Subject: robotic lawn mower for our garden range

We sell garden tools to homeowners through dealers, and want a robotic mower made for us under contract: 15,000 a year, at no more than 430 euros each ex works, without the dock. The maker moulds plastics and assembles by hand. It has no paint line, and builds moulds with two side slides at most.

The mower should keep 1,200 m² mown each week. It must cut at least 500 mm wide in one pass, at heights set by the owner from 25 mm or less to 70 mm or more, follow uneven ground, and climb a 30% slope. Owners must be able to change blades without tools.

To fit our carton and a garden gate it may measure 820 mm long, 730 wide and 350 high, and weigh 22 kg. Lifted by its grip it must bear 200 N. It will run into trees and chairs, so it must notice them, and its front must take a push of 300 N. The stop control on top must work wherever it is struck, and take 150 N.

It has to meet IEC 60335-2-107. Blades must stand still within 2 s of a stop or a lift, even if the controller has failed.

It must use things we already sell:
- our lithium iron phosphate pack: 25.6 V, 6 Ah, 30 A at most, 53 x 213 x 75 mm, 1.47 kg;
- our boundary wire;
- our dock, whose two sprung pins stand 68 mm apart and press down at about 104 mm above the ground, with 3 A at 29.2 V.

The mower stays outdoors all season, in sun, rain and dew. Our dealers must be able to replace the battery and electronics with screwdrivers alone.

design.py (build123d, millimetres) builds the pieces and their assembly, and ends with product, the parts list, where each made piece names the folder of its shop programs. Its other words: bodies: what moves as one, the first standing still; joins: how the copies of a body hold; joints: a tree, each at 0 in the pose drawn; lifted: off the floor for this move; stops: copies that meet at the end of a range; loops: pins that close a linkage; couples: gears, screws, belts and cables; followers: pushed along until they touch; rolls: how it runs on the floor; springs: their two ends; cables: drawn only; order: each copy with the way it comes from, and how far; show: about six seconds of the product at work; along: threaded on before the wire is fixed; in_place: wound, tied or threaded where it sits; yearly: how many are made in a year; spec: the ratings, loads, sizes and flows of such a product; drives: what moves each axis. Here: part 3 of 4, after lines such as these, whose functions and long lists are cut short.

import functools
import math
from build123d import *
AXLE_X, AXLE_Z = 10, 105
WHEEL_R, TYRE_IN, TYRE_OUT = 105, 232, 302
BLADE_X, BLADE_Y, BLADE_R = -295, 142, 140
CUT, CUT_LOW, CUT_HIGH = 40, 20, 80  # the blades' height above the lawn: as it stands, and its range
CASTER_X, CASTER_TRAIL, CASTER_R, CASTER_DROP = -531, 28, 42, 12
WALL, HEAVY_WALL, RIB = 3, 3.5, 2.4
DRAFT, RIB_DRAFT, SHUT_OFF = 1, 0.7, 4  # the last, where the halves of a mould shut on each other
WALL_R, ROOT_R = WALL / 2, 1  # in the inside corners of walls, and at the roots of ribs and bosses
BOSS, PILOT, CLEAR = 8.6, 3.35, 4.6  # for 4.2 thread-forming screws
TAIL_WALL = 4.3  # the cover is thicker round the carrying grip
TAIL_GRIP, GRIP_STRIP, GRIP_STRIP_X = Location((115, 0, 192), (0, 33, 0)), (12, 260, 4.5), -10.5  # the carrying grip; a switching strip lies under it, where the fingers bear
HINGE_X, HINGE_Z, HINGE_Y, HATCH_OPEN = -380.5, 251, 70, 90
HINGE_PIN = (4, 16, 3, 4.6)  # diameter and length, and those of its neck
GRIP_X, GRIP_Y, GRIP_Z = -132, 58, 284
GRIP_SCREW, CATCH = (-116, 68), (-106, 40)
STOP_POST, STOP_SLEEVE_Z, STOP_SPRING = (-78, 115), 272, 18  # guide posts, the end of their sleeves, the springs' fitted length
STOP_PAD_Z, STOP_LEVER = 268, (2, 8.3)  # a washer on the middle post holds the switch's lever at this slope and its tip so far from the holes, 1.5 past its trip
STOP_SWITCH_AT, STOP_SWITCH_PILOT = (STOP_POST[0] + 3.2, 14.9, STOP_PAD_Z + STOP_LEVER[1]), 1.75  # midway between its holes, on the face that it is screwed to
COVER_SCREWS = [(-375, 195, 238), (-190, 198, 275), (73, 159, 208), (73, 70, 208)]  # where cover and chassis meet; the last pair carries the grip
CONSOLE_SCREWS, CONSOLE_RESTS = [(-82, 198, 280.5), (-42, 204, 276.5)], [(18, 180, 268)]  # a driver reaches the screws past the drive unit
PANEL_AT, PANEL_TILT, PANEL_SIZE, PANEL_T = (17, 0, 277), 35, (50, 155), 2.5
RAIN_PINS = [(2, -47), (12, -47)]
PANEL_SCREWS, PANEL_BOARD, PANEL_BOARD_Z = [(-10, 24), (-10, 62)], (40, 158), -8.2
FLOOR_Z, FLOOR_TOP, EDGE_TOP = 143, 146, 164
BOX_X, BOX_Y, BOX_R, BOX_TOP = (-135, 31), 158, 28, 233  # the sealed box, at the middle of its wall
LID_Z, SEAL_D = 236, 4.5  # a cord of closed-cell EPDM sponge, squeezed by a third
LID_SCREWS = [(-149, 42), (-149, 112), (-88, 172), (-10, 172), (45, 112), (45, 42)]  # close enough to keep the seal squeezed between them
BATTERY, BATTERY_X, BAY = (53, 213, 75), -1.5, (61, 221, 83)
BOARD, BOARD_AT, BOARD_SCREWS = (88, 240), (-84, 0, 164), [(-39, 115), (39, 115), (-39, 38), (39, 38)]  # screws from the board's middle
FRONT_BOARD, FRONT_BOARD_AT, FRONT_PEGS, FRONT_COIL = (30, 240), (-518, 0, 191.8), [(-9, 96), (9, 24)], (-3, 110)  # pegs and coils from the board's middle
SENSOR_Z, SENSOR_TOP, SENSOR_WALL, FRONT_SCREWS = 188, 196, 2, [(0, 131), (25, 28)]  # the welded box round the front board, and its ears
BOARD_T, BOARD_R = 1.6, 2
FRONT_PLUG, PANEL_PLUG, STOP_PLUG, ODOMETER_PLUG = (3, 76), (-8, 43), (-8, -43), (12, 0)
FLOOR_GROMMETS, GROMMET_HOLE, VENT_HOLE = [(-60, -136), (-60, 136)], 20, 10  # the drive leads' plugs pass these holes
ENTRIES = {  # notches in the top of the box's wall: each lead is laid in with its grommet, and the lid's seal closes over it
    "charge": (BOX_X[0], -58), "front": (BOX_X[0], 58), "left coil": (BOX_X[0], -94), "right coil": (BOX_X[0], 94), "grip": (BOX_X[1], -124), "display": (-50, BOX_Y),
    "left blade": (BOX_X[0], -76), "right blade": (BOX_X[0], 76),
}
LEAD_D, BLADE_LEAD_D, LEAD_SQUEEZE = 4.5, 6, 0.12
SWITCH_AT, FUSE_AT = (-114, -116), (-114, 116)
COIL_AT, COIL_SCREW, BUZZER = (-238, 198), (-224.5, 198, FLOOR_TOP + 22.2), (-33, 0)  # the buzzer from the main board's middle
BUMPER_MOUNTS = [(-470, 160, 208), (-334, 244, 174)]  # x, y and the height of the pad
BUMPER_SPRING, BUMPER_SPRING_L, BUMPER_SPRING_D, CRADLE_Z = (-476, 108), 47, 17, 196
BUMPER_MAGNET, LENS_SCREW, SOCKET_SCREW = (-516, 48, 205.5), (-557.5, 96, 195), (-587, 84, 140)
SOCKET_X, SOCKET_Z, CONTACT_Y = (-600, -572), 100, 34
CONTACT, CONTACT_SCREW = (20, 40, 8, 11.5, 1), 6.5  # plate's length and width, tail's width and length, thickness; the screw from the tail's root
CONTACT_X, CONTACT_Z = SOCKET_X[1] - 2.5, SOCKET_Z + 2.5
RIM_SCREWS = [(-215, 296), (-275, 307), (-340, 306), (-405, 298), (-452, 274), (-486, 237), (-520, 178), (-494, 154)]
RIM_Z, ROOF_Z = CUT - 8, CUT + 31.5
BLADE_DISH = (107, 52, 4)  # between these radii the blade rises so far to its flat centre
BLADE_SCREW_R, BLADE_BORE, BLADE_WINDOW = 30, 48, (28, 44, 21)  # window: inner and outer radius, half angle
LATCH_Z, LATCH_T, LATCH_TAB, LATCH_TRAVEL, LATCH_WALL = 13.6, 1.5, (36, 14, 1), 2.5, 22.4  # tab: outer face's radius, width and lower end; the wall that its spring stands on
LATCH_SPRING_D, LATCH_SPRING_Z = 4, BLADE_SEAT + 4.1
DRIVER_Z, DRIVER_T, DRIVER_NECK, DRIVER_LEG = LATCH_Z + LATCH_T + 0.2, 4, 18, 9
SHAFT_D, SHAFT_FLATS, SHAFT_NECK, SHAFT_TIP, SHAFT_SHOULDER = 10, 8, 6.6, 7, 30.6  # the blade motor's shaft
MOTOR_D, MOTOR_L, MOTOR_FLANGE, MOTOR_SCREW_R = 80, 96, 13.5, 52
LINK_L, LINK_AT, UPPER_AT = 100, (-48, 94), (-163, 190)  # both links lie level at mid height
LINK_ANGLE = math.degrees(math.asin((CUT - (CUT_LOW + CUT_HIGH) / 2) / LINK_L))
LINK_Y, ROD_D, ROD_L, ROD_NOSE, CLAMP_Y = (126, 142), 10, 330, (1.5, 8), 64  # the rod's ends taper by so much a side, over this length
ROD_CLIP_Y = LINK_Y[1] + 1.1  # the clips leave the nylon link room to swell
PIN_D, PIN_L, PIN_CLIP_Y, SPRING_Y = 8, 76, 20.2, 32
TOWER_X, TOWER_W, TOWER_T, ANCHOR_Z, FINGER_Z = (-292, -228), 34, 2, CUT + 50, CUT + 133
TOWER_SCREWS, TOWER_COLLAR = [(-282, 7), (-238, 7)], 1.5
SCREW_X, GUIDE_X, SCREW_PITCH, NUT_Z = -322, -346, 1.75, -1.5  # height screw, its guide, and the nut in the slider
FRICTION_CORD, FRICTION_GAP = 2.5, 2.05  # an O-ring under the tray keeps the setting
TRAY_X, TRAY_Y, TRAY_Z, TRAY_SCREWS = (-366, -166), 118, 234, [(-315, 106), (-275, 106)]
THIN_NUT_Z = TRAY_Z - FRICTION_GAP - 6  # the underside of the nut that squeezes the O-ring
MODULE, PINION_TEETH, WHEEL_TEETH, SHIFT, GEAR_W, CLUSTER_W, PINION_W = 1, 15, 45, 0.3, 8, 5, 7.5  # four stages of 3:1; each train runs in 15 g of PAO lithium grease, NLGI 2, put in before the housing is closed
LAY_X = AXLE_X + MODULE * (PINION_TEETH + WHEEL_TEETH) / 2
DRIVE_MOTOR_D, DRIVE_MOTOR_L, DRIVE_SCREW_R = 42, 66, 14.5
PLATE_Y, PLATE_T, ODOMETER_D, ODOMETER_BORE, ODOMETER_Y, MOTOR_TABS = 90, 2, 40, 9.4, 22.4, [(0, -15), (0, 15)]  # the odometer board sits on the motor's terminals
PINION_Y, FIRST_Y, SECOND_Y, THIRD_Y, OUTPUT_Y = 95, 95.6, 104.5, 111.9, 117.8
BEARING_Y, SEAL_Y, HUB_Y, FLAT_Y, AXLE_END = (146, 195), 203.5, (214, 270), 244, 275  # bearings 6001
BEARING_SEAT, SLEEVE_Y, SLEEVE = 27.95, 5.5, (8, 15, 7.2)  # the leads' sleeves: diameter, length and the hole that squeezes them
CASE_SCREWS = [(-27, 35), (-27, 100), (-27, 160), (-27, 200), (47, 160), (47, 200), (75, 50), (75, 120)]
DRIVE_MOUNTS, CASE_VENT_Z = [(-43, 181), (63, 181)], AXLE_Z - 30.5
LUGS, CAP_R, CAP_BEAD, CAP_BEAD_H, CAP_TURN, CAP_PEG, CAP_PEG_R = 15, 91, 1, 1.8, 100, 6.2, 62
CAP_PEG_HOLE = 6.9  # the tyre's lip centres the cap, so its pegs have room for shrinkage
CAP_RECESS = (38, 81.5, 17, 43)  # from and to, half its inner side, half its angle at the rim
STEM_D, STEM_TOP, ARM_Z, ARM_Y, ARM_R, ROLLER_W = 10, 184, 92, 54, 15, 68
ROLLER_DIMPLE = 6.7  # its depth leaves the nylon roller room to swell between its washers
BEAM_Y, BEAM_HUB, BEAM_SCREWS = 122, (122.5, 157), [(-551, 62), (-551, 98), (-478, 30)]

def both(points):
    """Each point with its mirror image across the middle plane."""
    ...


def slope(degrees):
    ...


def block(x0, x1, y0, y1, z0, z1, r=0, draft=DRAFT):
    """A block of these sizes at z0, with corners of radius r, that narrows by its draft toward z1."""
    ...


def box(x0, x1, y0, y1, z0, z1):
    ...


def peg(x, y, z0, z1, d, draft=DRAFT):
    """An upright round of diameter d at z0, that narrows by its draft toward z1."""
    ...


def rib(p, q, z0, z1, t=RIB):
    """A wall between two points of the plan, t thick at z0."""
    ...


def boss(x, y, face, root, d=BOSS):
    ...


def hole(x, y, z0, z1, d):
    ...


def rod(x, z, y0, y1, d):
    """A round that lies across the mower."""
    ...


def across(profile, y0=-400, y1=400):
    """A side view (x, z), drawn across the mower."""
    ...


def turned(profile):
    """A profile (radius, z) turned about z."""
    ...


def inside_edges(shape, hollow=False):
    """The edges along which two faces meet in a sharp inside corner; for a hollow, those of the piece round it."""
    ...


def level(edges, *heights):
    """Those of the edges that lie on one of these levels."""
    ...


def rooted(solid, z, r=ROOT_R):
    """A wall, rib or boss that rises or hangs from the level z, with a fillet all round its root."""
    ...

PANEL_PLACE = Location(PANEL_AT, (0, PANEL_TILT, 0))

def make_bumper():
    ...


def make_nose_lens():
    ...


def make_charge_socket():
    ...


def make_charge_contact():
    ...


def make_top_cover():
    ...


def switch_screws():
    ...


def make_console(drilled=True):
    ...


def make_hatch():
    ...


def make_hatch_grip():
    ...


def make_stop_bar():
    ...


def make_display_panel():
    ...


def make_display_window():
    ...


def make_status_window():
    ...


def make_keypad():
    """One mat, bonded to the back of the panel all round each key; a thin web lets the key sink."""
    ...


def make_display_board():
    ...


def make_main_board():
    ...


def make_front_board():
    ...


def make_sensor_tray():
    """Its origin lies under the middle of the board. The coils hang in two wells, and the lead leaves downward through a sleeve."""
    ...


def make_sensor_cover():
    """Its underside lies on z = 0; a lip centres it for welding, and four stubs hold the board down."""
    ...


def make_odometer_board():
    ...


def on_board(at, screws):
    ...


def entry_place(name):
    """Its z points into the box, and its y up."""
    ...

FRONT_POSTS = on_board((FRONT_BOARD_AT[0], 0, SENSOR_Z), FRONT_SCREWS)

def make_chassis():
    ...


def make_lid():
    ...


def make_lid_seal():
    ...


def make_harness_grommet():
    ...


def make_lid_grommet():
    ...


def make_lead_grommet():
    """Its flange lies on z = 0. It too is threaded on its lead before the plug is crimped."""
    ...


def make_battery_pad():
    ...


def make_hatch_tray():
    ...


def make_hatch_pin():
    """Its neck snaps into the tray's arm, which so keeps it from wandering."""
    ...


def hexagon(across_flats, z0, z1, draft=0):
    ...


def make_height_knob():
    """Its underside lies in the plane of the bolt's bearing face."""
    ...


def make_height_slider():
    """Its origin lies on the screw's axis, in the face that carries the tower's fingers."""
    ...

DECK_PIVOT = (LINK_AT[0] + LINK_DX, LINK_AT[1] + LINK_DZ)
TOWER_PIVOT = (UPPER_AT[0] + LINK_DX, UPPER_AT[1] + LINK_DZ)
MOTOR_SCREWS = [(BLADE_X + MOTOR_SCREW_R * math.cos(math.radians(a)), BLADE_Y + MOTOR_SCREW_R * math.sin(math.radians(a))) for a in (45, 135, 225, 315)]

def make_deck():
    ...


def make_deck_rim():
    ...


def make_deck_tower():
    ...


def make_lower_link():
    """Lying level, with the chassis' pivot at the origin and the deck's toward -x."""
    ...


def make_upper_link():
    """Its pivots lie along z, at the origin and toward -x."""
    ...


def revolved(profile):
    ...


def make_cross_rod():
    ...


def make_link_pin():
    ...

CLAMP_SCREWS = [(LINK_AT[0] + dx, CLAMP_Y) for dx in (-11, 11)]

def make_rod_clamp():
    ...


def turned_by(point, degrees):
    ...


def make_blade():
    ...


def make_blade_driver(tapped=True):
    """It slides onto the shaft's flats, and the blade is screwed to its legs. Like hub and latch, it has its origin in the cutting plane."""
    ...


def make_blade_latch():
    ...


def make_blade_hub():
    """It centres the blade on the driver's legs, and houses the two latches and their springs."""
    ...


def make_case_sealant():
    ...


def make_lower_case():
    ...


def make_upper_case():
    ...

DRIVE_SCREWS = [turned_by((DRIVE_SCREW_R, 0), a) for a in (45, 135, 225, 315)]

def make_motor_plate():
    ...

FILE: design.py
def gear_face(teeth, z=0, backlash=0.08):
    """Involute teeth of 20 degrees, one of them on +x; pinions are shifted out and wheels in."""
    shift, pitch, angle = SHIFT if teeth == PINION_TEETH else -SHIFT, MODULE * teeth / 2, math.radians(20)
    base, root, tip = pitch * math.cos(angle), pitch + MODULE * (shift - 1.25), pitch + MODULE * (shift + 0.97)
    involute = lambda a: math.tan(a) - a
    half = lambda r: (MODULE * (math.pi / 2 + 2 * shift * math.tan(angle)) - backlash) / (2 * pitch) + involute(angle) - involute(math.acos(min(base / r, 1)))
    radii, edges = [root, base + 0.05, base * 0.55 + tip * 0.45, tip], []
    at = lambda r, a: Vector(r * math.cos(a), r * math.sin(a), z)
    for k in range(teeth):
        middle = 2 * math.pi * k / teeth
        up, down = [at(r, middle - half(r)) for r in radii], [at(r, middle + half(r)) for r in radii[::-1]]
        edges += [Edge.make_line(*up[:2]), Edge.make_three_point_arc(*up[1:]), Edge.make_line(up[-1], down[0]), Edge.make_three_point_arc(*down[:3]), Edge.make_line(*down[2:])]
        edges.append(Edge.make_line(down[-1], at(root, middle + 2 * math.pi / teeth - half(root))))
    return Face(Wire(edges))


def flatted(d, flat, z0, z1, sides=(1,)):
    """A round with a flat that far from the axis, on each of these sides along x."""
    return hole(0, 0, z0, z1, d) - [box(side * flat, side * d, -d, d, z0 - 1, z1 + 1) for side in sides]


def axle_seat(z0, z1):
    return flatted(12.1, AXLE_FLAT + 0.05, z0, z1, (-1, 1))


LAY_BORE, BUSH_SEAT, PINION_BORE, AXLE_FLAT, MOTOR_FLAT = 6.1, 8, 5.04, 4.5, 2  # the seat is H7 for a wrapped bush 6 x 8 x 10, and the pinion's bore is glued on the motor's shaft
GATE_WELL = (10.4, 0.8)  # diameter and depth of a well in the first gear's end, which keeps the gate's vestige off the third gear


def make_motor_pinion():
    with BuildPart() as part:
        extrude(gear_face(PINION_TEETH), GEAR_W + 1)
        add(flatted(PINION_BORE, MOTOR_FLAT + 0.02, -1, 10), mode=Mode.SUBTRACT)
    return part.part


def make_first_gear():
    with BuildPart() as part:
        extrude(gear_face(WHEEL_TEETH), GEAR_W)
        add(peg(0, 0, -1, GEAR_W - 2.8, 36.6, 3), mode=Mode.SUBTRACT)
        add(peg(0, 0, GEAR_W - 2, PLATE_Y + PLATE_T + 0.3 - FIRST_Y, 11.6))
        extrude(gear_face(PINION_TEETH, GEAR_W), GEAR_W)
        add([hole(0, 0, -5, 20, LAY_BORE), peg(0, 0, 2 * GEAR_W - GATE_WELL[1], 2 * GEAR_W + 1, GATE_WELL[0], -10)], mode=Mode.SUBTRACT)
    return part.part


def make_cluster_gear():
    with BuildPart() as part:
        extrude(gear_face(WHEEL_TEETH), CLUSTER_W)
        extrude(gear_face(PINION_TEETH, CLUSTER_W), PINION_W)
        add(hole(0, 0, -1, 22, BUSH_SEAT), mode=Mode.SUBTRACT)
    return part.part


def make_output_gear():
    with BuildPart() as part:
        extrude(gear_face(WHEEL_TEETH), GEAR_W + 2)
        add(axle_seat(-1, 11), mode=Mode.SUBTRACT)
    return part.part


AXLE_START, GEAR_SEAT, GEAR_END = SECOND_Y + 0.3, OUTPUT_Y - 0.1, OUTPUT_Y + 10.2
AXLE_GROOVES = [(BEARING_Y[0] - 0.55, 1.1, 11.5), (HUB_Y[1] + 1.25, 1.1, 11.5)]  # for circlips DIN 471 12


def axle_profile():
    """Radius and place along the axle. It enters the fitted seal from the air side, so the lips climb the collar's cone."""
    inner, outer = [[(6, at - w / 2), (d / 2, at - w / 2), (d / 2, at + w / 2), (6, at + w / 2)] for at, w, d in AXLE_GROOVES]
    collar = BEARING_Y[1] + 8
    return [(0, AXLE_START), (2.5, AXLE_START), (3, AXLE_START + 0.5), (3, GEAR_SEAT), (5.5, GEAR_SEAT), (6, GEAR_SEAT + 0.5), *inner, (6, collar), (7, collar), (7.5, collar + 1.6), (7.5, HUB_Y[0]), (6, HUB_Y[0]), *outer, (6, AXLE_END - 0.8), (5.2, AXLE_END), (0, AXLE_END)]


def make_axle():
    with BuildPart() as part:
        with BuildSketch(Plane.XZ):
            Polygon(*[(r, y - AXLE_START) for r, y in axle_profile()], align=None)
        revolve(axis=Axis.Z)
        add([box(side * AXLE_FLAT, side * 9, -9, 9, y0 - AXLE_START, y1 - AXLE_START) for y0, y1 in ((GEAR_SEAT - 1, GEAR_END), (FLAT_Y - 1.5, AXLE_END + 1)) for side in (-1, 1)], mode=Mode.SUBTRACT)
    return part.part


def make_bearing_carrier(stock=0):
    """With stock, as it is moulded: the bearings' seats are bored afterwards."""
    near, far, seat = 8, BEARING_Y[1] - BEARING_Y[0], BEARING_SEAT / 2
    end = far + 16
    outside = [(16.1, 0), (16.42, 0.6), (16.9, far - 3), (17.92, far - 1), (18, far + 3.9), (23, far + 3.9), (23, far + 6.6), (18, far + 6.6), (17.88, end - 0.6), (17.5, end)]
    inside = [(15.4, end), (15.08, end - 0.7), (14.96, far + 8.4), (14.4, far + 8.4), (seat - stock * 0.7, far + 7.4), (seat - stock, far), (13.1, far), (12.5, near), (seat - stock, near), (seat - stock * 0.7, 0.5), (14.4, 0)]  # seats for two bearings 6001 and a seal 15 x 30 x 7
    return revolved(outside + inside)


DISC = (61, 64)  # the wheel's disc, from the tyre's inner face


def wheel_drum():
    return turned([(0, 0), (97, 0), (95.6, DISC[1]), (0, DISC[1])])


def make_wheel():
    """Its origin lies in the plane of the tyre's inner face."""
    (start, end), flat = [y - TYRE_IN for y in HUB_Y], FLAT_Y - TYRE_IN
    with BuildPart() as part:
        add(wheel_drum())
        add(turned([(0, -1), (94, -1), (92.6, DISC[0]), (16.4, DISC[0]), (16, end - 3), (0, end - 3)]).rotate(Axis.Z, CAP_TURN), mode=Mode.SUBTRACT)
        add(peg(0, 0, end - 2, start, 19.6, RIB_DRAFT).rotate(Axis.Z, CAP_TURN))
        add([across([(8, end - 2.5), (8, 2), (14, 2), (93.5, 24), (93.5, DISC[0] + 1), (15, DISC[0] + 1), (15, end - 2.5)], -3, 3).intersect(block(0, 99, -1.6, 1.6, DISC[0] + 1, 0, draft=0.5)).solid().rotate(Axis.Z, CAP_TURN + 60 * k + 30) for k in range(6)])
        add([boss(*turned_by((CAP_PEG_R, 0), CAP_TURN + 60 + 120 * k), DISC[0] - 7, DISC[0] + 1, 11) for k in range(3)])
        fillet(inside_edges(part.part), WALL_R)
        add([peg(0, 0, DISC[1] + 1, end, 27), peg(0, 0, flat, start - 1, 12.1, -0.5), axle_seat(flat - 1, end + 1)], mode=Mode.SUBTRACT)
        add([peg(*turned_by((CAP_PEG_R, 0), CAP_TURN + 60 + 120 * k), DISC[1], DISC[0] - 8, CAP_PEG_HOLE) for k in range(3)], mode=Mode.SUBTRACT)
    return part.part


def make_tyre():
    width = TYRE_OUT - TYRE_IN
    middle = width / 2
    with BuildPart() as part:
        with BuildSketch(Plane.XZ) as section:
            Polygon((90, 0), (99.4, 0), (100.6, middle), (99.4, width), (CAP_R + 1.4, width), (CAP_R + 0.2, DISC[1] + 3), (CAP_R + 0.2, DISC[1] + CAP_BEAD_H), (CAP_R + CAP_BEAD + 0.3, DISC[1] + CAP_BEAD_H), (CAP_R + CAP_BEAD + 0.3, DISC[1] - 1), (90, DISC[1] - 1), align=None)  # its lip holds the cap
            fillet(section.vertices().sort_by_distance((99.4, width, 0))[0], 5)
        revolve(axis=Axis.Z)
        tread = turned([(98, 0.5), (WHEEL_R - 2, 0.5), (WHEEL_R - 0.6, 3), (WHEEL_R, middle), (WHEEL_R - 0.6, width - 14), (99, width - 4.5), (98, width - 4.5)])
        for row, (z0, z1) in enumerate(((middle + 5, -1), (middle - 5, width))):  # two staggered rows of lugs
            ends = [Wire.make_polygon([(97, -w - 2, z), (107, -w + 1.5, z), (107, w - 1.5, z), (97, w + 2, z)]) for w, z in ((6, z0), (5.2, z1))]
            one = Solid.make_loft(ends, ruled=True) & tread
            add([one.rotate(Axis.Z, 90 + 360 * (k + row / 2) / LUGS) for k in range(LUGS)])
        add(wheel_drum(), mode=Mode.SUBTRACT)
    return part.part


def cap_form(inset=0):
    """The cap's domed face with its three recesses; its origin lies on the wheel's disc."""
    with BuildPart() as form:
        with BuildSketch(Plane.XZ):
            with BuildLine():
                ThreePointArc((0, 11 - inset), (45, 9.9 - inset), (CAP_R - 0.4 - inset, 6.4 - inset))
                Polyline((CAP_R - 0.4 - inset, 6.4 - inset), (CAP_R - inset, -bool(inset)), (0, -bool(inset)), (0, 11 - inset))
            make_face()
        revolve(axis=Axis.Z)
        (inner, outer, flat, tip), wires = CAP_RECESS, []
        for z, grow in ((2.8 - inset, inset * 0.6), (13, 4 + inset * 1.1)):
            tips = [turned_by((outer + grow, 0, z), side * (tip + grow * 1.3)) for side in (-1, 1)]
            corners = [(inner - grow, side * (flat + grow * 0.4), z) for side in (1, -1)]
            wire = Wire([Edge.make_three_point_arc(tips[0], (outer + grow, 0, z), tips[1]), *Wire.make_polygon([tips[1], *corners, tips[0]], close=False).edges()])
            wires.append(wire.fillet_2d(16 + grow, wire.vertices().sort_by(Axis.X)[:2]))
        add([Solid.make_loft(wires, ruled=True).rotate(Axis.Z, CAP_TURN + 120 * k) for k in range(3)], mode=Mode.SUBTRACT)
    return form.part


def make_wheel_cap():
    pegs = [turned_by((CAP_PEG_R, 0), CAP_TURN + 60 + 120 * k) for k in range(3)]
    with BuildPart() as part:
        add([cap_form(), peg(0, 0, 0, CAP_BEAD_H, 2 * (CAP_R + CAP_BEAD))])
        add(cap_form(2.4), mode=Mode.SUBTRACT)
        add(turned([(23.5, 12), (24, 9.7), (26, 9.7), (26.5, 12)]), mode=Mode.SUBTRACT)  # ring round the centre
        add([peg(x, y, 7.5, -8, CAP_PEG + 15 * slope(DRAFT)) for x, y in pegs])  # pegs keep it from turning
        add([peg(x, y, -9, 6, 3) for x, y in pegs], mode=Mode.SUBTRACT)
    return part.part


# ---- Caster

def beam_trough(inset=0):
    z, r = FLOOR_Z - 11, 14 - inset
    return (rod(CASTER_X, z, -BEAM_Y, BEAM_Y, 2 * r) + block(CASTER_X - r, CASTER_X + r, -BEAM_Y, BEAM_Y, z, FLOOR_Z + 5, draft=-DRAFT)) & block(-560, -500, -BEAM_Y + 2 + inset, BEAM_Y - 2 - inset, FLOOR_Z + bool(inset), 110)


def beam_block(inset=0):
    return block(CASTER_X - 24 + inset, CASTER_X + 34 - inset, -38 + inset, 38 - inset, FLOOR_Z + bool(inset), BEAM_HUB[0] - 5.5 + inset, 12 - inset)


def make_caster_beam():
    (low, high), flange = BEAM_HUB, FLOOR_Z - WALL
    with BuildPart() as room:
        add([beam_trough(WALL), beam_block(WALL)])
        add([peg(CASTER_X, 0, low - 4, low + 3, 30, 3), peg(CASTER_X, 0, low, high, 19.8, 0.5)] + [rib(*[(CASTER_X + x, y) for x, y in ends], low - 4, FLOOR_Z - 1, 2.8) for ends in (((-22, 0), (32, 0)), ((0, -36), (0, 36)))], mode=Mode.SUBTRACT)
        fillet([edge for edge in inside_edges(room.part, hollow=True) if (edge @ 0.5).Z < FLOOR_Z - 1.1], ROOT_R)
    with BuildPart() as part:
        with BuildSketch(Plane.XY.offset(flange)):
            with Locations((CASTER_X, 0)):
                Circle(72)
                Rectangle(60, 200, align=(Align.MAX, Align.CENTER), mode=Mode.SUBTRACT)
                with Locations((-54, 0)):
                    Rectangle(54, 200, mode=Mode.SUBTRACT)
                with Locations((-3, 0)):
                    RectangleRounded(48, 2 * BEAM_Y + 4, 5)
        extrude(amount=WALL)
        add([beam_trough(), beam_block()])
        fillet(level(inside_edges(part.part), flange), WALL_R)
        ribs = [rib((CASTER_X + 20, y), (CASTER_X + reach, y * spread), FLOOR_Z - 1, FLOOR_Z - 13) for y, reach, spread in ((-18, 67, 1), (18, 67, 1), (-34, 45, 1.55), (34, 45, 1.55))] + [rib((CASTER_X + 60, -36), (CASTER_X + 60, 36), FLOOR_Z - 1, FLOOR_Z - 12)]
        ribs += [rib((CASTER_X + x0, side * y0), (CASTER_X + x1, side * y1), FLOOR_Z - 1, FLOOR_Z - 11) for x0, y0, x1, y1 in ((28, 37, 60, 37), (45, 18, 45, 37)) for side in (-1, 1)]  # a ladder on each side
        add([rooted(one, flange) & hole(CASTER_X, 0, 100, FLOOR_Z, 143) for one in ribs])
        add(peg(CASTER_X, 0, low, high, 19.8, 0.5))
        add(room.part, mode=Mode.SUBTRACT)
        add([peg(CASTER_X, 0, low - 7, low, 24.5, 3), hole(CASTER_X, 0, low - 1, low + 9, 12), hole(CASTER_X, 0, high - 9, high + 1, 12), peg(CASTER_X, 0, low, high, 11.6, 0.5)], mode=Mode.SUBTRACT)  # seats for two bushes
        add([hole(x, y, FLOOR_Z - 4, FLOOR_Z + 1, CLEAR) for x, y in both(BEAM_SCREWS)], mode=Mode.SUBTRACT)
    return part.part


STEM_PIN_Z, ROLLER_PIN_Y, ARM_END = BEAM_HUB[0] - 4.5, ROLLER_W / 2 - 2.3, -ROLLER_W / 2 - 1


def arm_path():
    """The corners of the bent rod, from the top of its stem, about the swivel's axis."""
    return [(0, 0, STEM_TOP), (0, 0, ARM_Z), (0, ARM_Y, ARM_Z), (CASTER_TRAIL, ARM_Y, CASTER_R), (CASTER_TRAIL, ARM_END, CASTER_R)]


def make_caster_arm():
    with BuildPart() as part:
        with BuildLine() as path:
            FilletPolyline(*arm_path(), radius=ARM_R)
        with BuildSketch(Plane.XY.offset(STEM_TOP)):
            Circle(STEM_D / 2)
        sweep(path=path.line)
        add([rod(0, STEM_PIN_Z, -6, 6, 3), hole(CASTER_TRAIL, ROLLER_PIN_Y, CASTER_R - 6, CASTER_R + 6, 3)], mode=Mode.SUBTRACT)
    return part.part


def roller_form(inset=0):
    """Half of the roller, from its middle plane, with a dimple for washer and pin."""
    half = ROLLER_W / 2
    with BuildPart() as form:
        with BuildSketch(Plane.XZ):
            with BuildLine():
                ThreePointArc((CASTER_R - inset, -bool(inset)), (37.5 - inset * 0.9, 19 - inset * 0.4), (23 - inset * 0.4, half - inset))
                Polyline((23 - inset * 0.4, half - inset), (13 + inset, half - inset), (12.5 + inset, half - ROLLER_DIMPLE - inset), (0, half - ROLLER_DIMPLE - inset), (0, -bool(inset)), (CASTER_R - inset, -bool(inset)))
            make_face()
        revolve(axis=Axis.Z)
    return form.part


def make_roller_half():
    with BuildPart() as part:
        add(roller_form())
        add(roller_form(WALL) - [peg(0, 0, 0, 30, 16, -RIB_DRAFT), *[rib(turned_by((7, 0), a), turned_by((45, 0), a), 36, 3, 2.6) for a in range(0, 360, 60)]], mode=Mode.SUBTRACT)
        add(peg(0, 0, 30, -1, STEM_D + 0.25, -RIB_DRAFT), mode=Mode.SUBTRACT)
        add([block(33, CASTER_R - WALL - 0.2, -0.85, 0.85, 4, -2.8, draft=RIB_DRAFT).rotate(Axis.Z, a) for a in (0, 120, 240)])  # tongues that centre the other half
    return part.part



DECK_SPRING_ENDS = [Vector(UPPER_AT[0], 0, UPPER_AT[1]), Vector(TOWER_PIVOT[0], 0, ANCHOR_Z)]
SPRINGS = {  # wire, outside diameter, active coils, free and fitted length
    "bumper": (2.2, BUMPER_SPRING_D, 9.5, 49, BUMPER_SPRING_L),  # the two take 1.9 J of the mower's 2.3 J at full speed, and the braked wheels the rest
    "stop": (0.9, 14, 4, 25, STOP_SPRING),
    "deck": (1.6, 16, 42, 95, (DECK_SPRING_ENDS[0] - DECK_SPRING_ENDS[1]).length - PIN_D),
    "latch": (0.5, LATCH_SPRING_D, 11, 16, LATCH_TAB[0] - LATCH_T - LATCH_WALL),
}
DECK_SPRING_TENSION = 8  # newtons of initial tension, wound into the closed coils


def ring(outside, bore, length):
    return revolved([(bore / 2, 0), (outside / 2, 0), (outside / 2, length), (bore / 2, length)])


def coil(wire, outside, coils, free, fitted):
    return ring(outside, outside - 2 * wire, fitted)


def make_bumper_spring():
    return coil(*SPRINGS["bumper"])


def make_stop_spring():
    return coil(*SPRINGS["stop"])


def make_latch_spring():
    return coil(*SPRINGS["latch"])


def make_deck_spring():
    return coil(*SPRINGS["deck"])


# ---- Standard parts

def pan_screw(d, length, head, high, point):
    with BuildPart() as part:
        add(turned([(0, -length), (max(d / 2 - point / 2, 0.3), -length), (d / 2, point - length), (d / 2, 0), (head / 2, 0), (head / 2, high * 0.55), (head * 0.32, high), (0, high)]))
        with BuildSketch(Plane.XY.offset(high)):
            Rectangle(head * 0.5, head * 0.12)
            Rectangle(head * 0.12, head * 0.5)
        extrude(amount=-high * 0.55, mode=Mode.SUBTRACT)
    return part.part


def make_long_screw():
    return pan_screw(4.2, 16, 8, 3.49, 3.36)


def make_short_screw():
    return pan_screw(4.2, 13, 8, 3.49, 3.36)


def make_post_screw():
    return pan_screw(4.2, 32, 8, 3.49, 3.36)


def make_small_screw():
    return pan_screw(2.9, 9.5, 5.5, 2.41, 2.32)


def make_switch_screw():
    return pan_screw(2.2, 13, 4.2, 1.83, 1.76)


def make_motor_screw():
    return pan_screw(4, 8, 8, 3.1, 0.48)


def dowel(d, length):
    return revolved([(0, 0), (d * 0.4, 0), (d / 2, d / 10), (d / 2, length - d / 10), (d * 0.4, length), (0, length)])


def nut(d, across_flats, high, collar=None):
    with BuildPart() as part:
        add(hexagon(across_flats, 0, high))
        add(turned([(0, 0), (across_flats / 2, 0), (across_flats * 0.6, 1.3), (across_flats * 0.6, high - 1.3), (across_flats / 2, high), (0, high)]), mode=Mode.INTERSECT)
        if collar:
            add(peg(0, 0, high, high + collar[1], collar[0], 19))
        if d:
            Hole(d / 2)
    return part.part


def make_height_bolt():
    with BuildPart() as part:
        add([nut(0, 18, 7.5), turned([(0, -100), (5.4, -100), (6, -99.4), (6, 0), (0, 0)])])
    return part.part


def e_clip(groove, outside, t):
    with BuildPart() as part:
        with BuildSketch():
            Circle(outside / 2)
            Circle(groove / 2, mode=Mode.SUBTRACT)
            Rectangle(outside, groove * 0.84, align=(Align.MIN, Align.CENTER), mode=Mode.SUBTRACT)
        extrude(amount=t)
    return part.part

def make_circlip():
    with BuildPart() as part:
        with BuildSketch():
            with Locations((0, 0.36)):
                Circle(7.19)
            with Locations((-3.35, -3.45), (3.35, -3.45)):
                Rectangle(3.4, 9, align=(Align.CENTER, Align.MAX))
            Circle(9.05, mode=Mode.INTERSECT)
            Circle(5.75, mode=Mode.SUBTRACT)
            Rectangle(3.3, 12, align=(Align.CENTER, Align.MAX), mode=Mode.SUBTRACT)
            with Locations((-3.35, -6.55), (3.35, -6.55)):
                Circle(0.85, mode=Mode.SUBTRACT)
        extrude(amount=1)
    return part.part


def make_shaft_seal():
    """Its air side lies on z = 0."""
    return revolved([(14.5, 0), (15, 0.7), (15, 6.3), (14.5, 7), (13.2, 7), (12.9, 6.6), (12.9, 2), (9.6, 2), (9.3, 2.9), (10.2, 4.4), (10, 6.2), (9.1, 6.6), (7.5, 5), (8.9, 2), (8.9, 1.3), (7.5, 0.7), (7.5, 0.3), (9, 0)])


def make_gear_bush():
    return revolved([(3.2, 0), (3.8, 0), (4.02, 0.6), (4.02, 9.4), (3.8, 10), (3.2, 10), (3.02, 9.8), (3.02, 0.2)])


def make_caster_bush():
    return revolved([(5.02, -9), (5.5, -9), (6, -8.2), (6, 0), (9, 0), (9, 1), (5.3, 1), (5.02, 0.7)])


def make_spring_pin():
    with BuildPart() as part:
        add(turned([(0.9, -16), (1.2, -16), (1.5, -15.4), (1.5, -0.6), (1.2, 0), (0.9, 0)]))
        add(box(-0.18, 0.18, -2, 0, -16, 0), mode=Mode.SUBTRACT)
    return part.part


def make_axle_cap():
    return revolved([(5, 1.4), (9.2, 0), (9.75, 0), (9.75, 2.6), (7.6, 5.3), (4, 7), (0, 7.4), (0, 7), (3.9, 6.6), (7.3, 5), (9.35, 2.4), (9.35, 0.3), (5, 1.7)])


def make_vent():
    """Its flange lies on z = 0, and a membrane shuts its bore."""
    r = VENT_HOLE / 2
    return revolved([(0, 1.5), (r + 1.4, 1.5), (r + 2, 0.9), (r + 2, 0), (r + 0.2, 0), (r + 0.2, -WALL), (r + 0.7, -WALL), (r - 0.4, -WALL - 2.5), (3, -WALL - 2.5), (3, 1.2), (0, 1.2)])


def make_friction_ring():
    with BuildPart() as part:
        Torus(6 + FRICTION_CORD / 2, FRICTION_CORD / 2)
    return part.part


# ---- Bought units

def make_drive_motor():
    """Its face lies on z = 0, with the can behind it."""
    r = DRIVE_MOTOR_D / 2
    with BuildPart() as part:
        add(turned([(2.55, 2), (6.5, 2), (6.5, 0), (r - 1, 0), (r, -1), (r, 1 - DRIVE_MOTOR_L), (r - 1, -DRIVE_MOTOR_L), (6.5, -DRIVE_MOTOR_L), (6.5, ODOMETER_Y - PLATE_Y), (4.5, ODOMETER_Y - PLATE_Y), (4.5, -DRIVE_MOTOR_L - 4), (2.55, -DRIVE_MOTOR_L - 4)]))
        add([hole(x, y, -DRIVE_MOTOR_L - 5, 1 - DRIVE_MOTOR_L, 3.1) for x, y in MOTOR_TABS])  # terminals
        add([hole(x, y, -7.5, 1, 4) for x, y in DRIVE_SCREWS], mode=Mode.SUBTRACT)
    return part.part


ROTOR_END = PLATE_Y - DRIVE_MOTOR_L - 7


def make_drive_rotor():
    tip, tail = FIRST_Y + GEAR_W - 0.5 - PLATE_Y, ROTOR_END - PLATE_Y
    with BuildPart() as part:
        add(turned([(0, tail), (2.5, tail), (2.5, tip - 0.4), (2.1, tip), (0, tip)]))
        add(box(MOTOR_FLAT, 3, -3, 3, PINION_Y - PLATE_Y, tip), mode=Mode.SUBTRACT)
    return part.part


def make_blade_motor():
    """Its face lies on z = 0, with the can above it and the lead toward +x."""
    r = MOTOR_D / 2
    with BuildPart() as part:
        add(turned([(SHAFT_D / 2 + 0.05, 0), (r - 1, 0), (r, 1), (r, MOTOR_L - 9), (r - 3, MOTOR_L - 5), (16, MOTOR_L - 5), (14, MOTOR_L), (0, MOTOR_L), (0, MOTOR_L - 8), (SHAFT_D / 2 + 0.05, MOTOR_L - 8)]))
        with BuildSketch(Plane.XY.offset(MOTOR_FLANGE)):
            RectangleRounded(MOTOR_SCREW_R * math.sqrt(2) + 12, MOTOR_SCREW_R * math.sqrt(2) + 12, 6)
            with PolarLocations(MOTOR_SCREW_R, 4, 45):
                Circle(CLEAR / 2, mode=Mode.SUBTRACT)
            Circle(r - 2, mode=Mode.SUBTRACT)
        extrude(amount=2)
        add(Solid.make_cylinder(5.5, 8, Plane((r - 2, 0, MOTOR_FLANGE + 9), z_dir=(1, 0, 0))))  # the lead's gland
    return part.part


def make_blade_rotor():
    """Its origin lies in the cutting plane. The cone at its tip spreads the latches."""
    low, high, r, neck, top = LATCH_Z - 0.05, DRIVER_Z, SHAFT_D / 2, SHAFT_NECK / 2, ROOF_Z - CUT + MOTOR_L - 8.1
    with BuildPart() as part:
        add(turned([(0, SHAFT_TIP), (neck - 0.5, SHAFT_TIP), (r, SHAFT_TIP + 4), (r, low), (neck, low), (neck, high), (r, high), (r, top), (0, top)]))
        add([box(side * SHAFT_FLATS / 2, side * (r + 1), -r - 1, r + 1, 0, SHAFT_SHOULDER) for side in (-1, 1)], mode=Mode.SUBTRACT)
    return part.part


def make_battery():
    length, width, high = BATTERY
    with BuildPart() as part:
        Box(length, width, high, align=(Align.CENTER, Align.CENTER, Align.MIN))
        fillet(part.edges().filter_by(Axis.Y), 5)
        add([box(-length / 2 - 6, 1 - length / 2, -10, 10, 50, 62), box(-length / 2 - 6, 1 - length / 2, 21, 27, 54, 59)])  # its keyed sockets, for power and thermistor
    return part.part


def make_grip_strip():
    """Its back lies on z = 0."""
    width, length, high = GRIP_STRIP
    with BuildPart() as part:
        Box(width, length, high, align=(Align.CENTER, Align.CENTER, Align.MAX))
        fillet(part.edges().filter_by(Axis.Y).group_by(Axis.Z)[0], 3)
    return part.part


SUB_MICROSWITCH_L = 19.8  # case length
SUB_MICROSWITCH_H = 10.2  # case height
SUB_MICROSWITCH_T = 6.4  # case thickness
SUB_MICROSWITCH_BELOW = 2.9  # mounting holes above the case's foot
SUB_MICROSWITCH_PITCH = 9.5  # between the mounting holes
SUB_MICROSWITCH_HOLE = 2.35  # mounting hole
SUB_MICROSWITCH_PX = -2.5  # plunger from the middle, along x
SUB_MICROSWITCH_PD = 2  # plunger diameter
SUB_MICROSWITCH_TX = [-8, 0.8, 8]  # terminals along x
SUB_MICROSWITCH_TERM_W = 3.2  # terminal width
SUB_MICROSWITCH_TERM_L = 6.4  # terminal length
SUB_MICROSWITCH_TERM_T = 0.5  # terminal thickness
SUB_MICROSWITCH_EYE = 1.2  # hole in the terminal, 0 for none
SUB_MICROSWITCH_HINGE = (-8.6, 7.6)  # lever's hinge from the middle of the holes
SUB_MICROSWITCH_LEVER = (16, 3.6, 12.5)  # lever's length, width and slope at rest


def make_sub_microswitch_case():
    top = SUB_MICROSWITCH_H - SUB_MICROSWITCH_BELOW
    with BuildPart() as case:
        with Locations((0, top - SUB_MICROSWITCH_H / 2, SUB_MICROSWITCH_T / 2)):
            Box(SUB_MICROSWITCH_L, SUB_MICROSWITCH_H, SUB_MICROSWITCH_T)
        chamfer(case.edges().filter_by(Axis.Z), 0.4)
        with Locations((-SUB_MICROSWITCH_PITCH / 2, 0, SUB_MICROSWITCH_T / 2), (SUB_MICROSWITCH_PITCH / 2, 0, SUB_MICROSWITCH_T / 2)):
            Cylinder(SUB_MICROSWITCH_HOLE / 2, SUB_MICROSWITCH_T, mode=Mode.SUBTRACT)
        with Locations((SUB_MICROSWITCH_PX, top - 1.4, SUB_MICROSWITCH_T / 2)):
            Box(SUB_MICROSWITCH_PD + 0.9, 2.8, SUB_MICROSWITCH_PD + 0.1, mode=Mode.SUBTRACT)  # the plunger's guide
        with Locations((*SUB_MICROSWITCH_HINGE, SUB_MICROSWITCH_T / 2)):
            Cylinder(0.65, SUB_MICROSWITCH_LEVER[1] + 0.2, mode=Mode.SUBTRACT)  # groove for the lever's hinge
        with BuildSketch(Plane.XY.offset(SUB_MICROSWITCH_T - 1.2)):
            with Locations((0, top - SUB_MICROSWITCH_H / 2)):
                Rectangle(SUB_MICROSWITCH_L, SUB_MICROSWITCH_H)
                Rectangle(SUB_MICROSWITCH_L - 0.4, SUB_MICROSWITCH_H - 0.4, mode=Mode.SUBTRACT)
        extrude(amount=0.15, mode=Mode.SUBTRACT)  # joint of case and cover
    return case.part


def make_sub_microswitch_plunger():
    """Lever and plunger, lying level about the hinge."""
    length, width, _ = SUB_MICROSWITCH_LEVER
    with BuildPart() as lever:
        Cylinder(0.6, width)  # rolled end, the hinge
        with Locations((length / 2, 0, 0)):
            Box(length, 0.3, width)
        with Locations(Location((SUB_MICROSWITCH_PX - SUB_MICROSWITCH_HINGE[0], -1.2, 0), (90, 0, 0))):
            Cylinder(SUB_MICROSWITCH_PD / 2, 2.4)
    return lever.part


def make_sub_microswitch_terminals():
    with BuildPart() as tabs:
        with Locations(*[(x, -SUB_MICROSWITCH_BELOW - SUB_MICROSWITCH_TERM_L / 2, SUB_MICROSWITCH_T / 2) for x in SUB_MICROSWITCH_TX]):
            Box(SUB_MICROSWITCH_TERM_T, SUB_MICROSWITCH_TERM_L, SUB_MICROSWITCH_TERM_W)
        if SUB_MICROSWITCH_EYE:
            with Locations(*[Location((x, -SUB_MICROSWITCH_BELOW - SUB_MICROSWITCH_TERM_L + 2.2, SUB_MICROSWITCH_T / 2), (0, 90, 0)) for x in SUB_MICROSWITCH_TX]):
                Cylinder(SUB_MICROSWITCH_EYE / 2, 2, mode=Mode.SUBTRACT)
    return tabs.part


def make_main_switch():
    with BuildPart() as part:
        add([block(-15.5, 15.5, -12.5, 12.5, 0, 2.2, 1, 8), box(-14.1, 14.1, -10.85, 10.85, -17, 0)] + [across([(side * 14, -1.4), (side * 14.8, -3.4), (side * 14, -11)], -4.8, 4.8) for side in (-1, 1)])
        add([box(x - 0.4, x + 0.4, y - 3.15, y + 3.15, -26, -16) for x, y in both([(0, 5.5), (10, 5.5)])])
        add([box(-13.1, 13.1, -10.15, 10.15, -5.6, 3), rod(0, 1.1, -10.6, 10.6, 1.3)], mode=Mode.SUBTRACT)
    return part.part


def make_main_rocker():
    with BuildPart() as part:
        add(across([(0, 1.4), (12.8, 3.2), (12.8, -2), (-12.8, -2), (-12.8, 3.2)], -10, 10).intersect(rod(0, 0, -10, 10, 25.9)).solid().moved(Location((0, 0, 1.1), (0, -8, 0))))
        add(rod(0, 1.1, -10.55, 10.55, 1.2))
    return part.part


def make_fuse_holder():
    with BuildPart() as part:
        add([block(-8, 8, -15, 15, 0, 2, 2, 0), block(-4.6, 4.6, -11.7, 11.7, 1, 6, 2, 0), box(-5.85, 5.85, -12.85, 12.85, -22, 0)] + [box(-3.15, 3.15, y - 0.4, y + 0.4, -31, -21) for y in (-4.6, 4.6)])
        add([Solid.extrude(Face(Wire.make_polygon([(-3, side * 12.8, -1.4), (-3, side * 13.5, -3.4), (-3, side * 12.8, -10)])), (6, 0, 0)) for side in (-1, 1)])
        add([box(-2.7, 2.7, -9.8, 9.8, -3, 7)] + [box(-0.29, 0.29, y - 2.7, y + 2.7, -10, 0) for y in (-4.6, 4.6)], mode=Mode.SUBTRACT)
    return part.part


def make_fuse():
    with BuildPart() as part:
        add([box(-2, 2, -9.55, 9.55, -3, 7.5), box(-2.55, 2.55, -9.55, 9.55, 7.5, 9.3)] + [box(-0.32, 0.32, y - 2.6, y + 2.6, -9.5, -2) for y in (-4.6, 4.6)])
    return part.part


def make_fuse_cap():
    with BuildPart() as part:
        add(block(-6.2, 6.2, -13.3, 13.3, 2, 12.5, 3.6, 0))
        fillet(part.faces().sort_by(Axis.Z)[-1].edges(), 1.5)
        add(block(-4.4, 4.4, -11.5, 11.5, 1, 11, 1.8, 0), mode=Mode.SUBTRACT)
    return part.part


def make_wire_coil():
    return revolved([(0, 0), (5.5, 0), (6, 0.5), (6, 21), (5, 22), (0, 22)])


LCD_X, LCD_SIZE = 8, (24, 72, 7)


def make_lcd():
    length, width, high = LCD_SIZE
    with BuildPart() as part:
        Box(length, width, high, align=(Align.CENTER, Align.CENTER, Align.MIN))
        add(box(-8, 8, -32, 32, high - 0.4, high), mode=Mode.SUBTRACT)
    return part.part


# ---- Places

SIDES = (-1, 1)  # left, then right
UP = (180, 0, 0)  # turns a screw to be driven from below


def outward(y, x=AXLE_X, z=AXLE_Z):
    """A place on each side, with z pointing away from the middle."""
    return [Location((x, side * y, z), (-90 * side, 0, 0)) for side in SIDES]


def along_y(x, y, z):
    return Location((x, y, z), (-90, 0, 0))


BLADE_PLACES = [Location((BLADE_X, side * BLADE_Y, CUT), (0, 0, turn)) for side, turn in zip(SIDES, (10, 50))]
PANEL_BOARD_PLACE = PANEL_PLACE * Location((0, 0, PANEL_BOARD_Z - BOARD_T))
STOP_SWITCH_PLACE = Location(Plane(Vector(STOP_SWITCH_AT) - Vector(SUB_MICROSWITCH_T, 0, 0), x_dir=(0, -1, 0), z_dir=(1, 0, 0)))
STOP_LEVER_PLACE = STOP_SWITCH_PLACE * Location((*SUB_MICROSWITCH_HINGE, SUB_MICROSWITCH_T / 2), (0, 0, STOP_LEVER[0]))
GRIP_STRIP_PLACE = TAIL_GRIP * Location((GRIP_STRIP_X, 0, -TAIL_WALL))
LATCH_PLACES = [place * Location((0, 0, 0), (0, 0, turn)) for place in BLADE_PLACES for turn in (0, 180)]
SENSOR_LEAD = (FRONT_BOARD_AT[0] + FRONT_PLUG[0], FRONT_PLUG[1])
LID_TOP, KNOB_Z, ROLLER_X, BATTERY_Z = LID_Z + WALL, TRAY_Z + WALL + 2.5, CASTER_X + CASTER_TRAIL, FLOOR_TOP + (BAY[2] - BATTERY[2]) / 2
SPRING_WAY = (DECK_SPRING_ENDS[0] - DECK_SPRING_ENDS[1]).normalized()
SPRING_FOOT, SPRING_HEAD = DECK_SPRING_ENDS[1] + SPRING_WAY * PIN_D / 2, DECK_SPRING_ENDS[0] - SPRING_WAY * PIN_D / 2
PIN_PLACES = [UPPER_AT, TOWER_PIVOT, (TOWER_PIVOT[0], ANCHOR_Z)]
PAD_PLACES = [  # each stands on a wall of the bay
    *[(0, y, z, (turn, 0, 0)) for z, turn in ((FLOOR_TOP, 0), (FLOOR_TOP + BAY[2], 180)) for y in (-60, 60)],
    *[(side * BAY[0] / 2, 0, BATTERY_Z + 25, (0, -90 * side, 0)) for side in SIDES],
    *[(0, side * BAY[1] / 2, BATTERY_Z + 33, (90 * side, 0, 0)) for side in SIDES],
]
BUMPER_SPRING_Z = CRADLE_Z + BUMPER_SPRING_D / 2 + 0.1

if __name__ == "__main__":
    post_screw, long_screw, short_screw, small_screw, motor_screw = make_post_screw(), make_long_screw(), make_short_screw(), make_small_screw(), make_motor_screw()
    penny_washer, caster_washer, magnet, circlip, switch_screw = ring(20, 5.3, 1.2), ring(20, 10.5, 2), dowel(6, 3), make_circlip(), make_switch_screw()
    grommet, lid_grommet, harness_grommet, vent, sleeve = make_lead_grommet(), make_lid_grommet(), make_harness_grommet(), make_vent(), ring(SLEEVE[0], LEAD_D, SLEEVE[1])
    contact, bumper_spring, stop_spring, deck_spring, pad = make_charge_contact(), make_bumper_spring(), make_stop_spring(), make_deck_spring(), make_battery_pad()
    cross_rod, link_pin, rod_clip, pin_clip, wire_coil = make_cross_rod(), make_link_pin(), e_clip(8, 16, 1), e_clip(6, 12, 0.7), make_wire_coil()
    blade, blade_hub, blade_motor, blade_rotor = make_blade(), make_blade_hub(), make_blade_motor(), make_blade_rotor()
    blade_driver, blade_latch, latch_spring = make_blade_driver(), make_blade_latch(), make_latch_spring()
    drive_motor, drive_rotor, motor_plate, odometer, odometer_magnet = make_drive_motor(), make_drive_rotor(), make_motor_plate(), make_odometer_board(), ring(12, 5.04, 2)
    pinion, first_gear, cluster, output_gear, lay_shaft = make_motor_pinion(), make_first_gear(), make_cluster_gear(), make_output_gear(), dowel(6, 55)
    axle, carrier, inner_ring, outer_ring, shaft_seal, shim = make_axle(), make_bearing_carrier(), ring(17.1, 12, 8), ring(28, 17.7, 8), make_shaft_seal(), ring(18, 12.06, 0.5)
    wheel, tyre, wheel_cap, roller_half, bush, spring_pin = make_wheel(), make_tyre(), make_wheel_cap(), make_roller_half(), make_caster_bush(), make_spring_pin()
    hatch_pin, rain_pin, gear_bush, ring_magnet = make_hatch_pin(), dowel(3, 12), make_gear_bush(), ring(10, 4.5, 3)
    assembly = Compound(children=[
        Location() * make_chassis(),  # Chassis-1
        *[Location((x, y, FLOOR_Z), UP) * grommet for x, y in FLOOR_GROMMETS],  # Floor grommet
        *[Location((x, y, FLOOR_TOP)) * wire_coil for x, y in both([COIL_AT])],  # Wire coil
        *[Location(place) * penny_washer for place in both([COIL_SCREW])],  # Coil washer
        *[Location((x, y, z + 1.2)) * short_screw for x, y, z in both([COIL_SCREW])],  # Coil screw
        Location(BOARD_AT) * make_main_board(),  # Main board-1
        *[Location((x, y, z + BOARD_T)) * small_screw for x, y, z in on_board(BOARD_AT, BOARD_SCREWS)],  # Main board screw
        Location((FRONT_BOARD_AT[0], 0, SENSOR_Z)) * make_sensor_tray(),  # Sensor tray-1
        Location((*SENSOR_LEAD, SENSOR_Z + 1 - SLEEVE[1])) * sleeve,  # Sensor sleeve-1
        Location(FRONT_BOARD_AT) * make_front_board(),  # Front board-1
        Location((FRONT_BOARD_AT[0], 0, SENSOR_TOP)) * make_sensor_cover(),  # Sensor cover-1
        *[Location((x, y, z + SENSOR_WALL)) * small_screw for x, y, z in FRONT_POSTS],  # Front board screw
        Location((BATTERY_X, 0, BATTERY_Z)) * make_battery(),  # Battery-1
        *[Location((BATTERY_X + x, y, z), turn) * pad for x, y, z, turn in PAD_PLACES],  # Battery pad
        Location() * make_lid(),  # Lid-1
        Location((0, 0, (BOX_TOP + LID_Z) / 2)) * make_lid_seal(),  # Lid seal-1
        *[Location((x, y, LID_TOP)) * long_screw for x, y in both(LID_SCREWS)],  # Lid screw
        *[entry_place(name) * lid_grommet for name in ENTRIES if "blade" not in name],  # Lid grommet
        *[entry_place(name) * harness_grommet for name in ENTRIES if "blade" in name],  # Harness grommet
        Location((BOARD_AT[0] + BUZZER[0], BUZZER[1], LID_TOP)) * vent,  # Lid vent-1
        Location((*SWITCH_AT, LID_TOP), (0, 0, 90)) * make_main_switch(),  # Main switch-1
        Location((*SWITCH_AT, LID_TOP), (0, 0, 90)) * make_main_rocker(),  # Main rocker-1
        Location((*FUSE_AT, LID_TOP)) * make_fuse_holder(),  # Fuse holder-1
        Location((*FUSE_AT, LID_TOP)) * make_fuse(),  # Fuse-1
        Location((*FUSE_AT, LID_TOP)) * make_fuse_cap(),  # Fuse cap-1
        Location() * make_bumper(),  # Bumper-1
        Location() * make_nose_lens(),  # Nose lens-1
        *[Location((x, y, z - 2.5), UP) * small_screw for x, y, z in both([LENS_SCREW])],  # Lens screw
        Location() * make_charge_socket(),  # Charge socket-1
        *[Location((CONTACT_X, side * CONTACT_Y, CONTACT_Z)) * contact for side in SIDES],  # Charge contact
        *[Location((CONTACT_X + CONTACT_SCREW, side * CONTACT_Y, CONTACT_Z), UP) * small_screw for side in SIDES],  # Contact screw
        *[Location((x, y, z - WALL), UP) * long_screw for x, y, z in both([SOCKET_SCREW])],  # Socket screw
        *[Location(place, UP) * ring_magnet for place in both([BUMPER_MAGNET])],  # Bumper magnet
        *[Location((x, y, z - 3), UP) * short_screw for x, y, z in both([BUMPER_MAGNET])],  # Magnet screw
        *[Location((BUMPER_SPRING[0], side * BUMPER_SPRING[1], BUMPER_SPRING_Z), (0, 90, 0)) * bumper_spring for side in SIDES],  # Bumper spring
        *[Location((x, y, z - WALL - 0.3), UP) * penny_washer for x, y, z in both(BUMPER_MOUNTS)],  # Bumper washer
        *[Location((x, y, z - WALL - 1.5), UP) * long_screw for x, y, z in both(BUMPER_MOUNTS)],  # Bumper screw
        Location() * make_top_cover(),  # Top cover-1
        GRIP_STRIP_PLACE * make_grip_strip(),  # Grip strip-1
        *[Location((x, y, z - WALL), UP) * long_screw for x, y, z in both(COVER_SCREWS)],  # Cover screw
        Location() * make_console(),  # Console-1
        *[Location((x, y, z - WALL), UP) * long_screw for x, y, z in both(CONSOLE_SCREWS)],  # Console screw
        *[Location((x, y, GRIP_Z - 3.2)) * magnet for x, y in both([CATCH])],  # Console magnet
        Location() * make_stop_bar(),  # Stop bar-1
        *[Location((x, y, GRIP_Z)) * stop_spring for x, y in both([STOP_POST])],  # Stop spring
        *[Location((x, y, STOP_SLEEVE_Z), UP) * penny_washer for x, y in both([STOP_POST])],  # Stop washer
        *[Location((x, y, STOP_SLEEVE_Z - 1.2), UP) * post_screw for x, y in both([STOP_POST])],  # Stop screw
        Location((STOP_POST[0], 0, STOP_PAD_Z), UP) * ring(30, 5.3, 1.5),  # Pad washer-1
        Location((STOP_POST[0], 0, STOP_PAD_Z - 1.5), UP) * post_screw,  # Pad screw-1
        STOP_SWITCH_PLACE * make_sub_microswitch_case(),  # Stop switch-1
        STOP_SWITCH_PLACE * make_sub_microswitch_terminals(),  # Stop terminals-1
        STOP_LEVER_PLACE * make_sub_microswitch_plunger(),  # Stop plunger-1
        *[Location((x - SUB_MICROSWITCH_T, y, z), (0, -90, 0)) * switch_screw for x, y, z in switch_screws()],  # Switch screw
        PANEL_PLACE * make_display_panel(),  # Display panel-1
        PANEL_PLACE * Location((0, 0, PANEL_T - 1)) * make_display_window(),  # Display window-1
        PANEL_PLACE * Location((0, 0, PANEL_T - 1)) * make_status_window(),  # Status window-1
        PANEL_PLACE * make_keypad(),  # Keypad-1
        *[PANEL_BOARD_PLACE * Location((x, y, 0)) * rain_pin for x, y in RAIN_PINS],  # Rain pin
        PANEL_BOARD_PLACE * make_display_board(),  # Display board-1
        PANEL_PLACE * Location((LCD_X, 0, PANEL_BOARD_Z)) * make_lcd(),  # LCD-1
        *[PANEL_BOARD_PLACE * Location((x, y, 0), UP) * small_screw for x, y in both(PANEL_SCREWS)],  # Display screw
        Location() * make_hatch(),  # Hatch-1
        Location() * make_hatch_grip(),  # Hatch grip-1
        *[Location((x, y, GRIP_Z), UP) * small_screw for x, y in both([GRIP_SCREW])],  # Grip screw
        *[Location((x, y, GRIP_Z + 0.2)) * magnet for x, y in both([CATCH])],  # Grip magnet
        *[place * hatch_pin for place in outward(HINGE_Y - HINGE_PIN[1] / 2, HINGE_X, HINGE_Z)],  # Hatch pin
        Location() * make_hatch_tray(),  # Hatch tray-1
        *[Location((x, y, TRAY_Z + WALL)) * long_screw for x, y in both(TRAY_SCREWS)],  # Tray screw
        Location((SCREW_X, 0, KNOB_Z)) * make_height_knob(),  # Height knob-1
        Location((SCREW_X, 0, KNOB_Z)) * make_height_bolt(),  # Height bolt-1
        Location((SCREW_X, 0, KNOB_Z - 2.5)) * ring(24, 13, 2.5),  # Knob washer-1
        Location((SCREW_X, 0, TRAY_Z - FRICTION_GAP / 2)) * make_friction_ring(),  # Friction ring-1
        Location((SCREW_X, 0, THIN_NUT_Z)) * nut(12, 18, 6),  # Thin nut-1
        Location((SCREW_X, 0, FINGER_Z)) * make_height_slider(),  # Height slider-1
        Location((SCREW_X, 0, FINGER_Z + NUT_Z)) * nut(12, 18, 10.8),  # Height nut-1
        Location((GUIDE_X, 0, FLOOR_TOP)) * dowel(8, 90),  # Guide rod-1
        Location() * make_deck(),  # Deck-1
        Location() * make_deck_rim(),  # Deck rim-1
        *[Location((x, y, RIM_Z + 3.4), UP) * small_screw for x, y in both(RIM_SCREWS)],  # Rim screw
        Location() * make_deck_tower(),  # Deck tower-1
        *[Location((x, y, ROOF_Z - WALL), UP) * short_screw for x, y in both(TOWER_SCREWS)],  # Tower screw
        Location((LINK_AT[0], 0, LINK_AT[1]), (0, LINK_ANGLE, 0)) * make_lower_link(),  # Lower link-1
        Location((UPPER_AT[0], 0, UPPER_AT[1]), (0, LINK_ANGLE, 0)) * Location((0, 0, 0), (90, 0, 0)) * make_upper_link(),  # Upper link-1
        *[along_y(x, -ROD_L / 2, z) * cross_rod for x, z in (LINK_AT, DECK_PIVOT)],  # Cross rod
        *[place * Location((0, 0, 0), (0, 0, 180)) * rod_clip for x, z in (LINK_AT, DECK_PIVOT) for place in outward(ROD_CLIP_Y, x, z)],  # Rod clip
        *[along_y(x, -PIN_L / 2, z) * link_pin for x, z in PIN_PLACES],  # Link pin
        *[along_y(x, side * (PIN_CLIP_Y + 0.35) - 0.35, z) * Location((0, 0, 0), (0, 0, 90)) * pin_clip for x, z in PIN_PLACES for side in SIDES],  # Pin clip
        *[Location(Plane(SPRING_FOOT + Vector(0, side * SPRING_Y, 0), x_dir=(0, 1, 0), z_dir=SPRING_WAY)) * deck_spring for side in SIDES],  # Deck spring
        Location() * make_rod_clamp(),  # Rod clamp-1
        *[Location((x, y, LINK_AT[1] - 3.5), UP) * small_screw for x, y in both(CLAMP_SCREWS)],  # Clamp screw
        *[Location((BLADE_X, side * BLADE_Y, ROOF_Z)) * blade_motor for side in SIDES],  # Blade motor
        *[place * blade_rotor for place in BLADE_PLACES],  # Blade rotor
        *[Location((x, y, ROOF_Z + MOTOR_FLANGE + 2)) * long_screw for x, y in both(MOTOR_SCREWS)],  # Flange screw
        *[place * blade_hub for place in BLADE_PLACES],  # Blade hub
        *[place * blade_driver for place in BLADE_PLACES],  # Blade driver
        *[place * blade_latch for place in LATCH_PLACES],  # Blade latch
        *[place * along_y(0, LATCH_WALL, LATCH_SPRING_Z) * latch_spring for place in LATCH_PLACES],  # Latch spring
        *[place * blade for place in BLADE_PLACES],  # Blade
        *[place * Location((side * BLADE_SCREW_R, 0, BLADE_DISH[2]), UP) * motor_screw for place in BLADE_PLACES for side in SIDES],  # Blade screw
        Location() * make_lower_case(),  # Lower case-1
        Location() * make_case_sealant(),  # Case sealant-1
        Location() * make_upper_case(),  # Upper case-1
        Location((AXLE_X, 0, CASE_VENT_Z), UP) * vent,  # Case vent-1
        *[Location((-17.5, side * SLEEVE_Y, AXLE_Z), (0, -90, 0)) * sleeve for side in SIDES],  # Lead sleeve
        *[Location((x, y, AXLE_Z - WALL), UP) * long_screw for x, y in both(CASE_SCREWS)],  # Case screw
        *[Location((x, y, FLOOR_Z - WALL), UP) * long_screw for x, y in both(DRIVE_MOUNTS)],  # Drive screw
        *[place * drive_motor for place in outward(PLATE_Y)],  # Drive motor
        *[place * drive_rotor for place in outward(PLATE_Y)],  # Drive rotor
        *[place * odometer_magnet for place in outward(ROTOR_END)],  # Odometer magnet
        *[place * Location((0, 0, 0), UP) * odometer for place in outward(ODOMETER_Y)],  # Odometer board
        *[place * motor_plate for place in outward(PLATE_Y)],  # Motor plate
        *[place * Location((x, y, PLATE_T)) * motor_screw for place in outward(PLATE_Y) for x, y in DRIVE_SCREWS],  # Motor screw
        *[place * pinion for place in outward(PINION_Y)],  # Motor pinion
        *[place * lay_shaft for place in outward(PLATE_Y - 2.5, LAY_X)],  # Lay shaft
        *[place * first_gear for place in outward(FIRST_Y, LAY_X)],  # First gear
        *[place * cluster for place in outward(SECOND_Y)],  # Second gear
        *[place * cluster for place in outward(THIRD_Y, LAY_X)],  # Third gear
        *[place * gear_bush for y, x in ((SECOND_Y, AXLE_X), (THIRD_Y, LAY_X)) for place in outward(y + 1.25, x)],  # Gear bush
        *[place * output_gear for place in outward(OUTPUT_Y)],  # Output gear
        *[place * axle for place in outward(AXLE_START)],  # Axle
        *[place * carrier for place in outward(BEARING_Y[0])],  # Bearing carrier
        *[place * inner_ring for y in BEARING_Y for place in outward(y)],  # Inner ring
        *[place * outer_ring for y in BEARING_Y for place in outward(y)],  # Outer ring
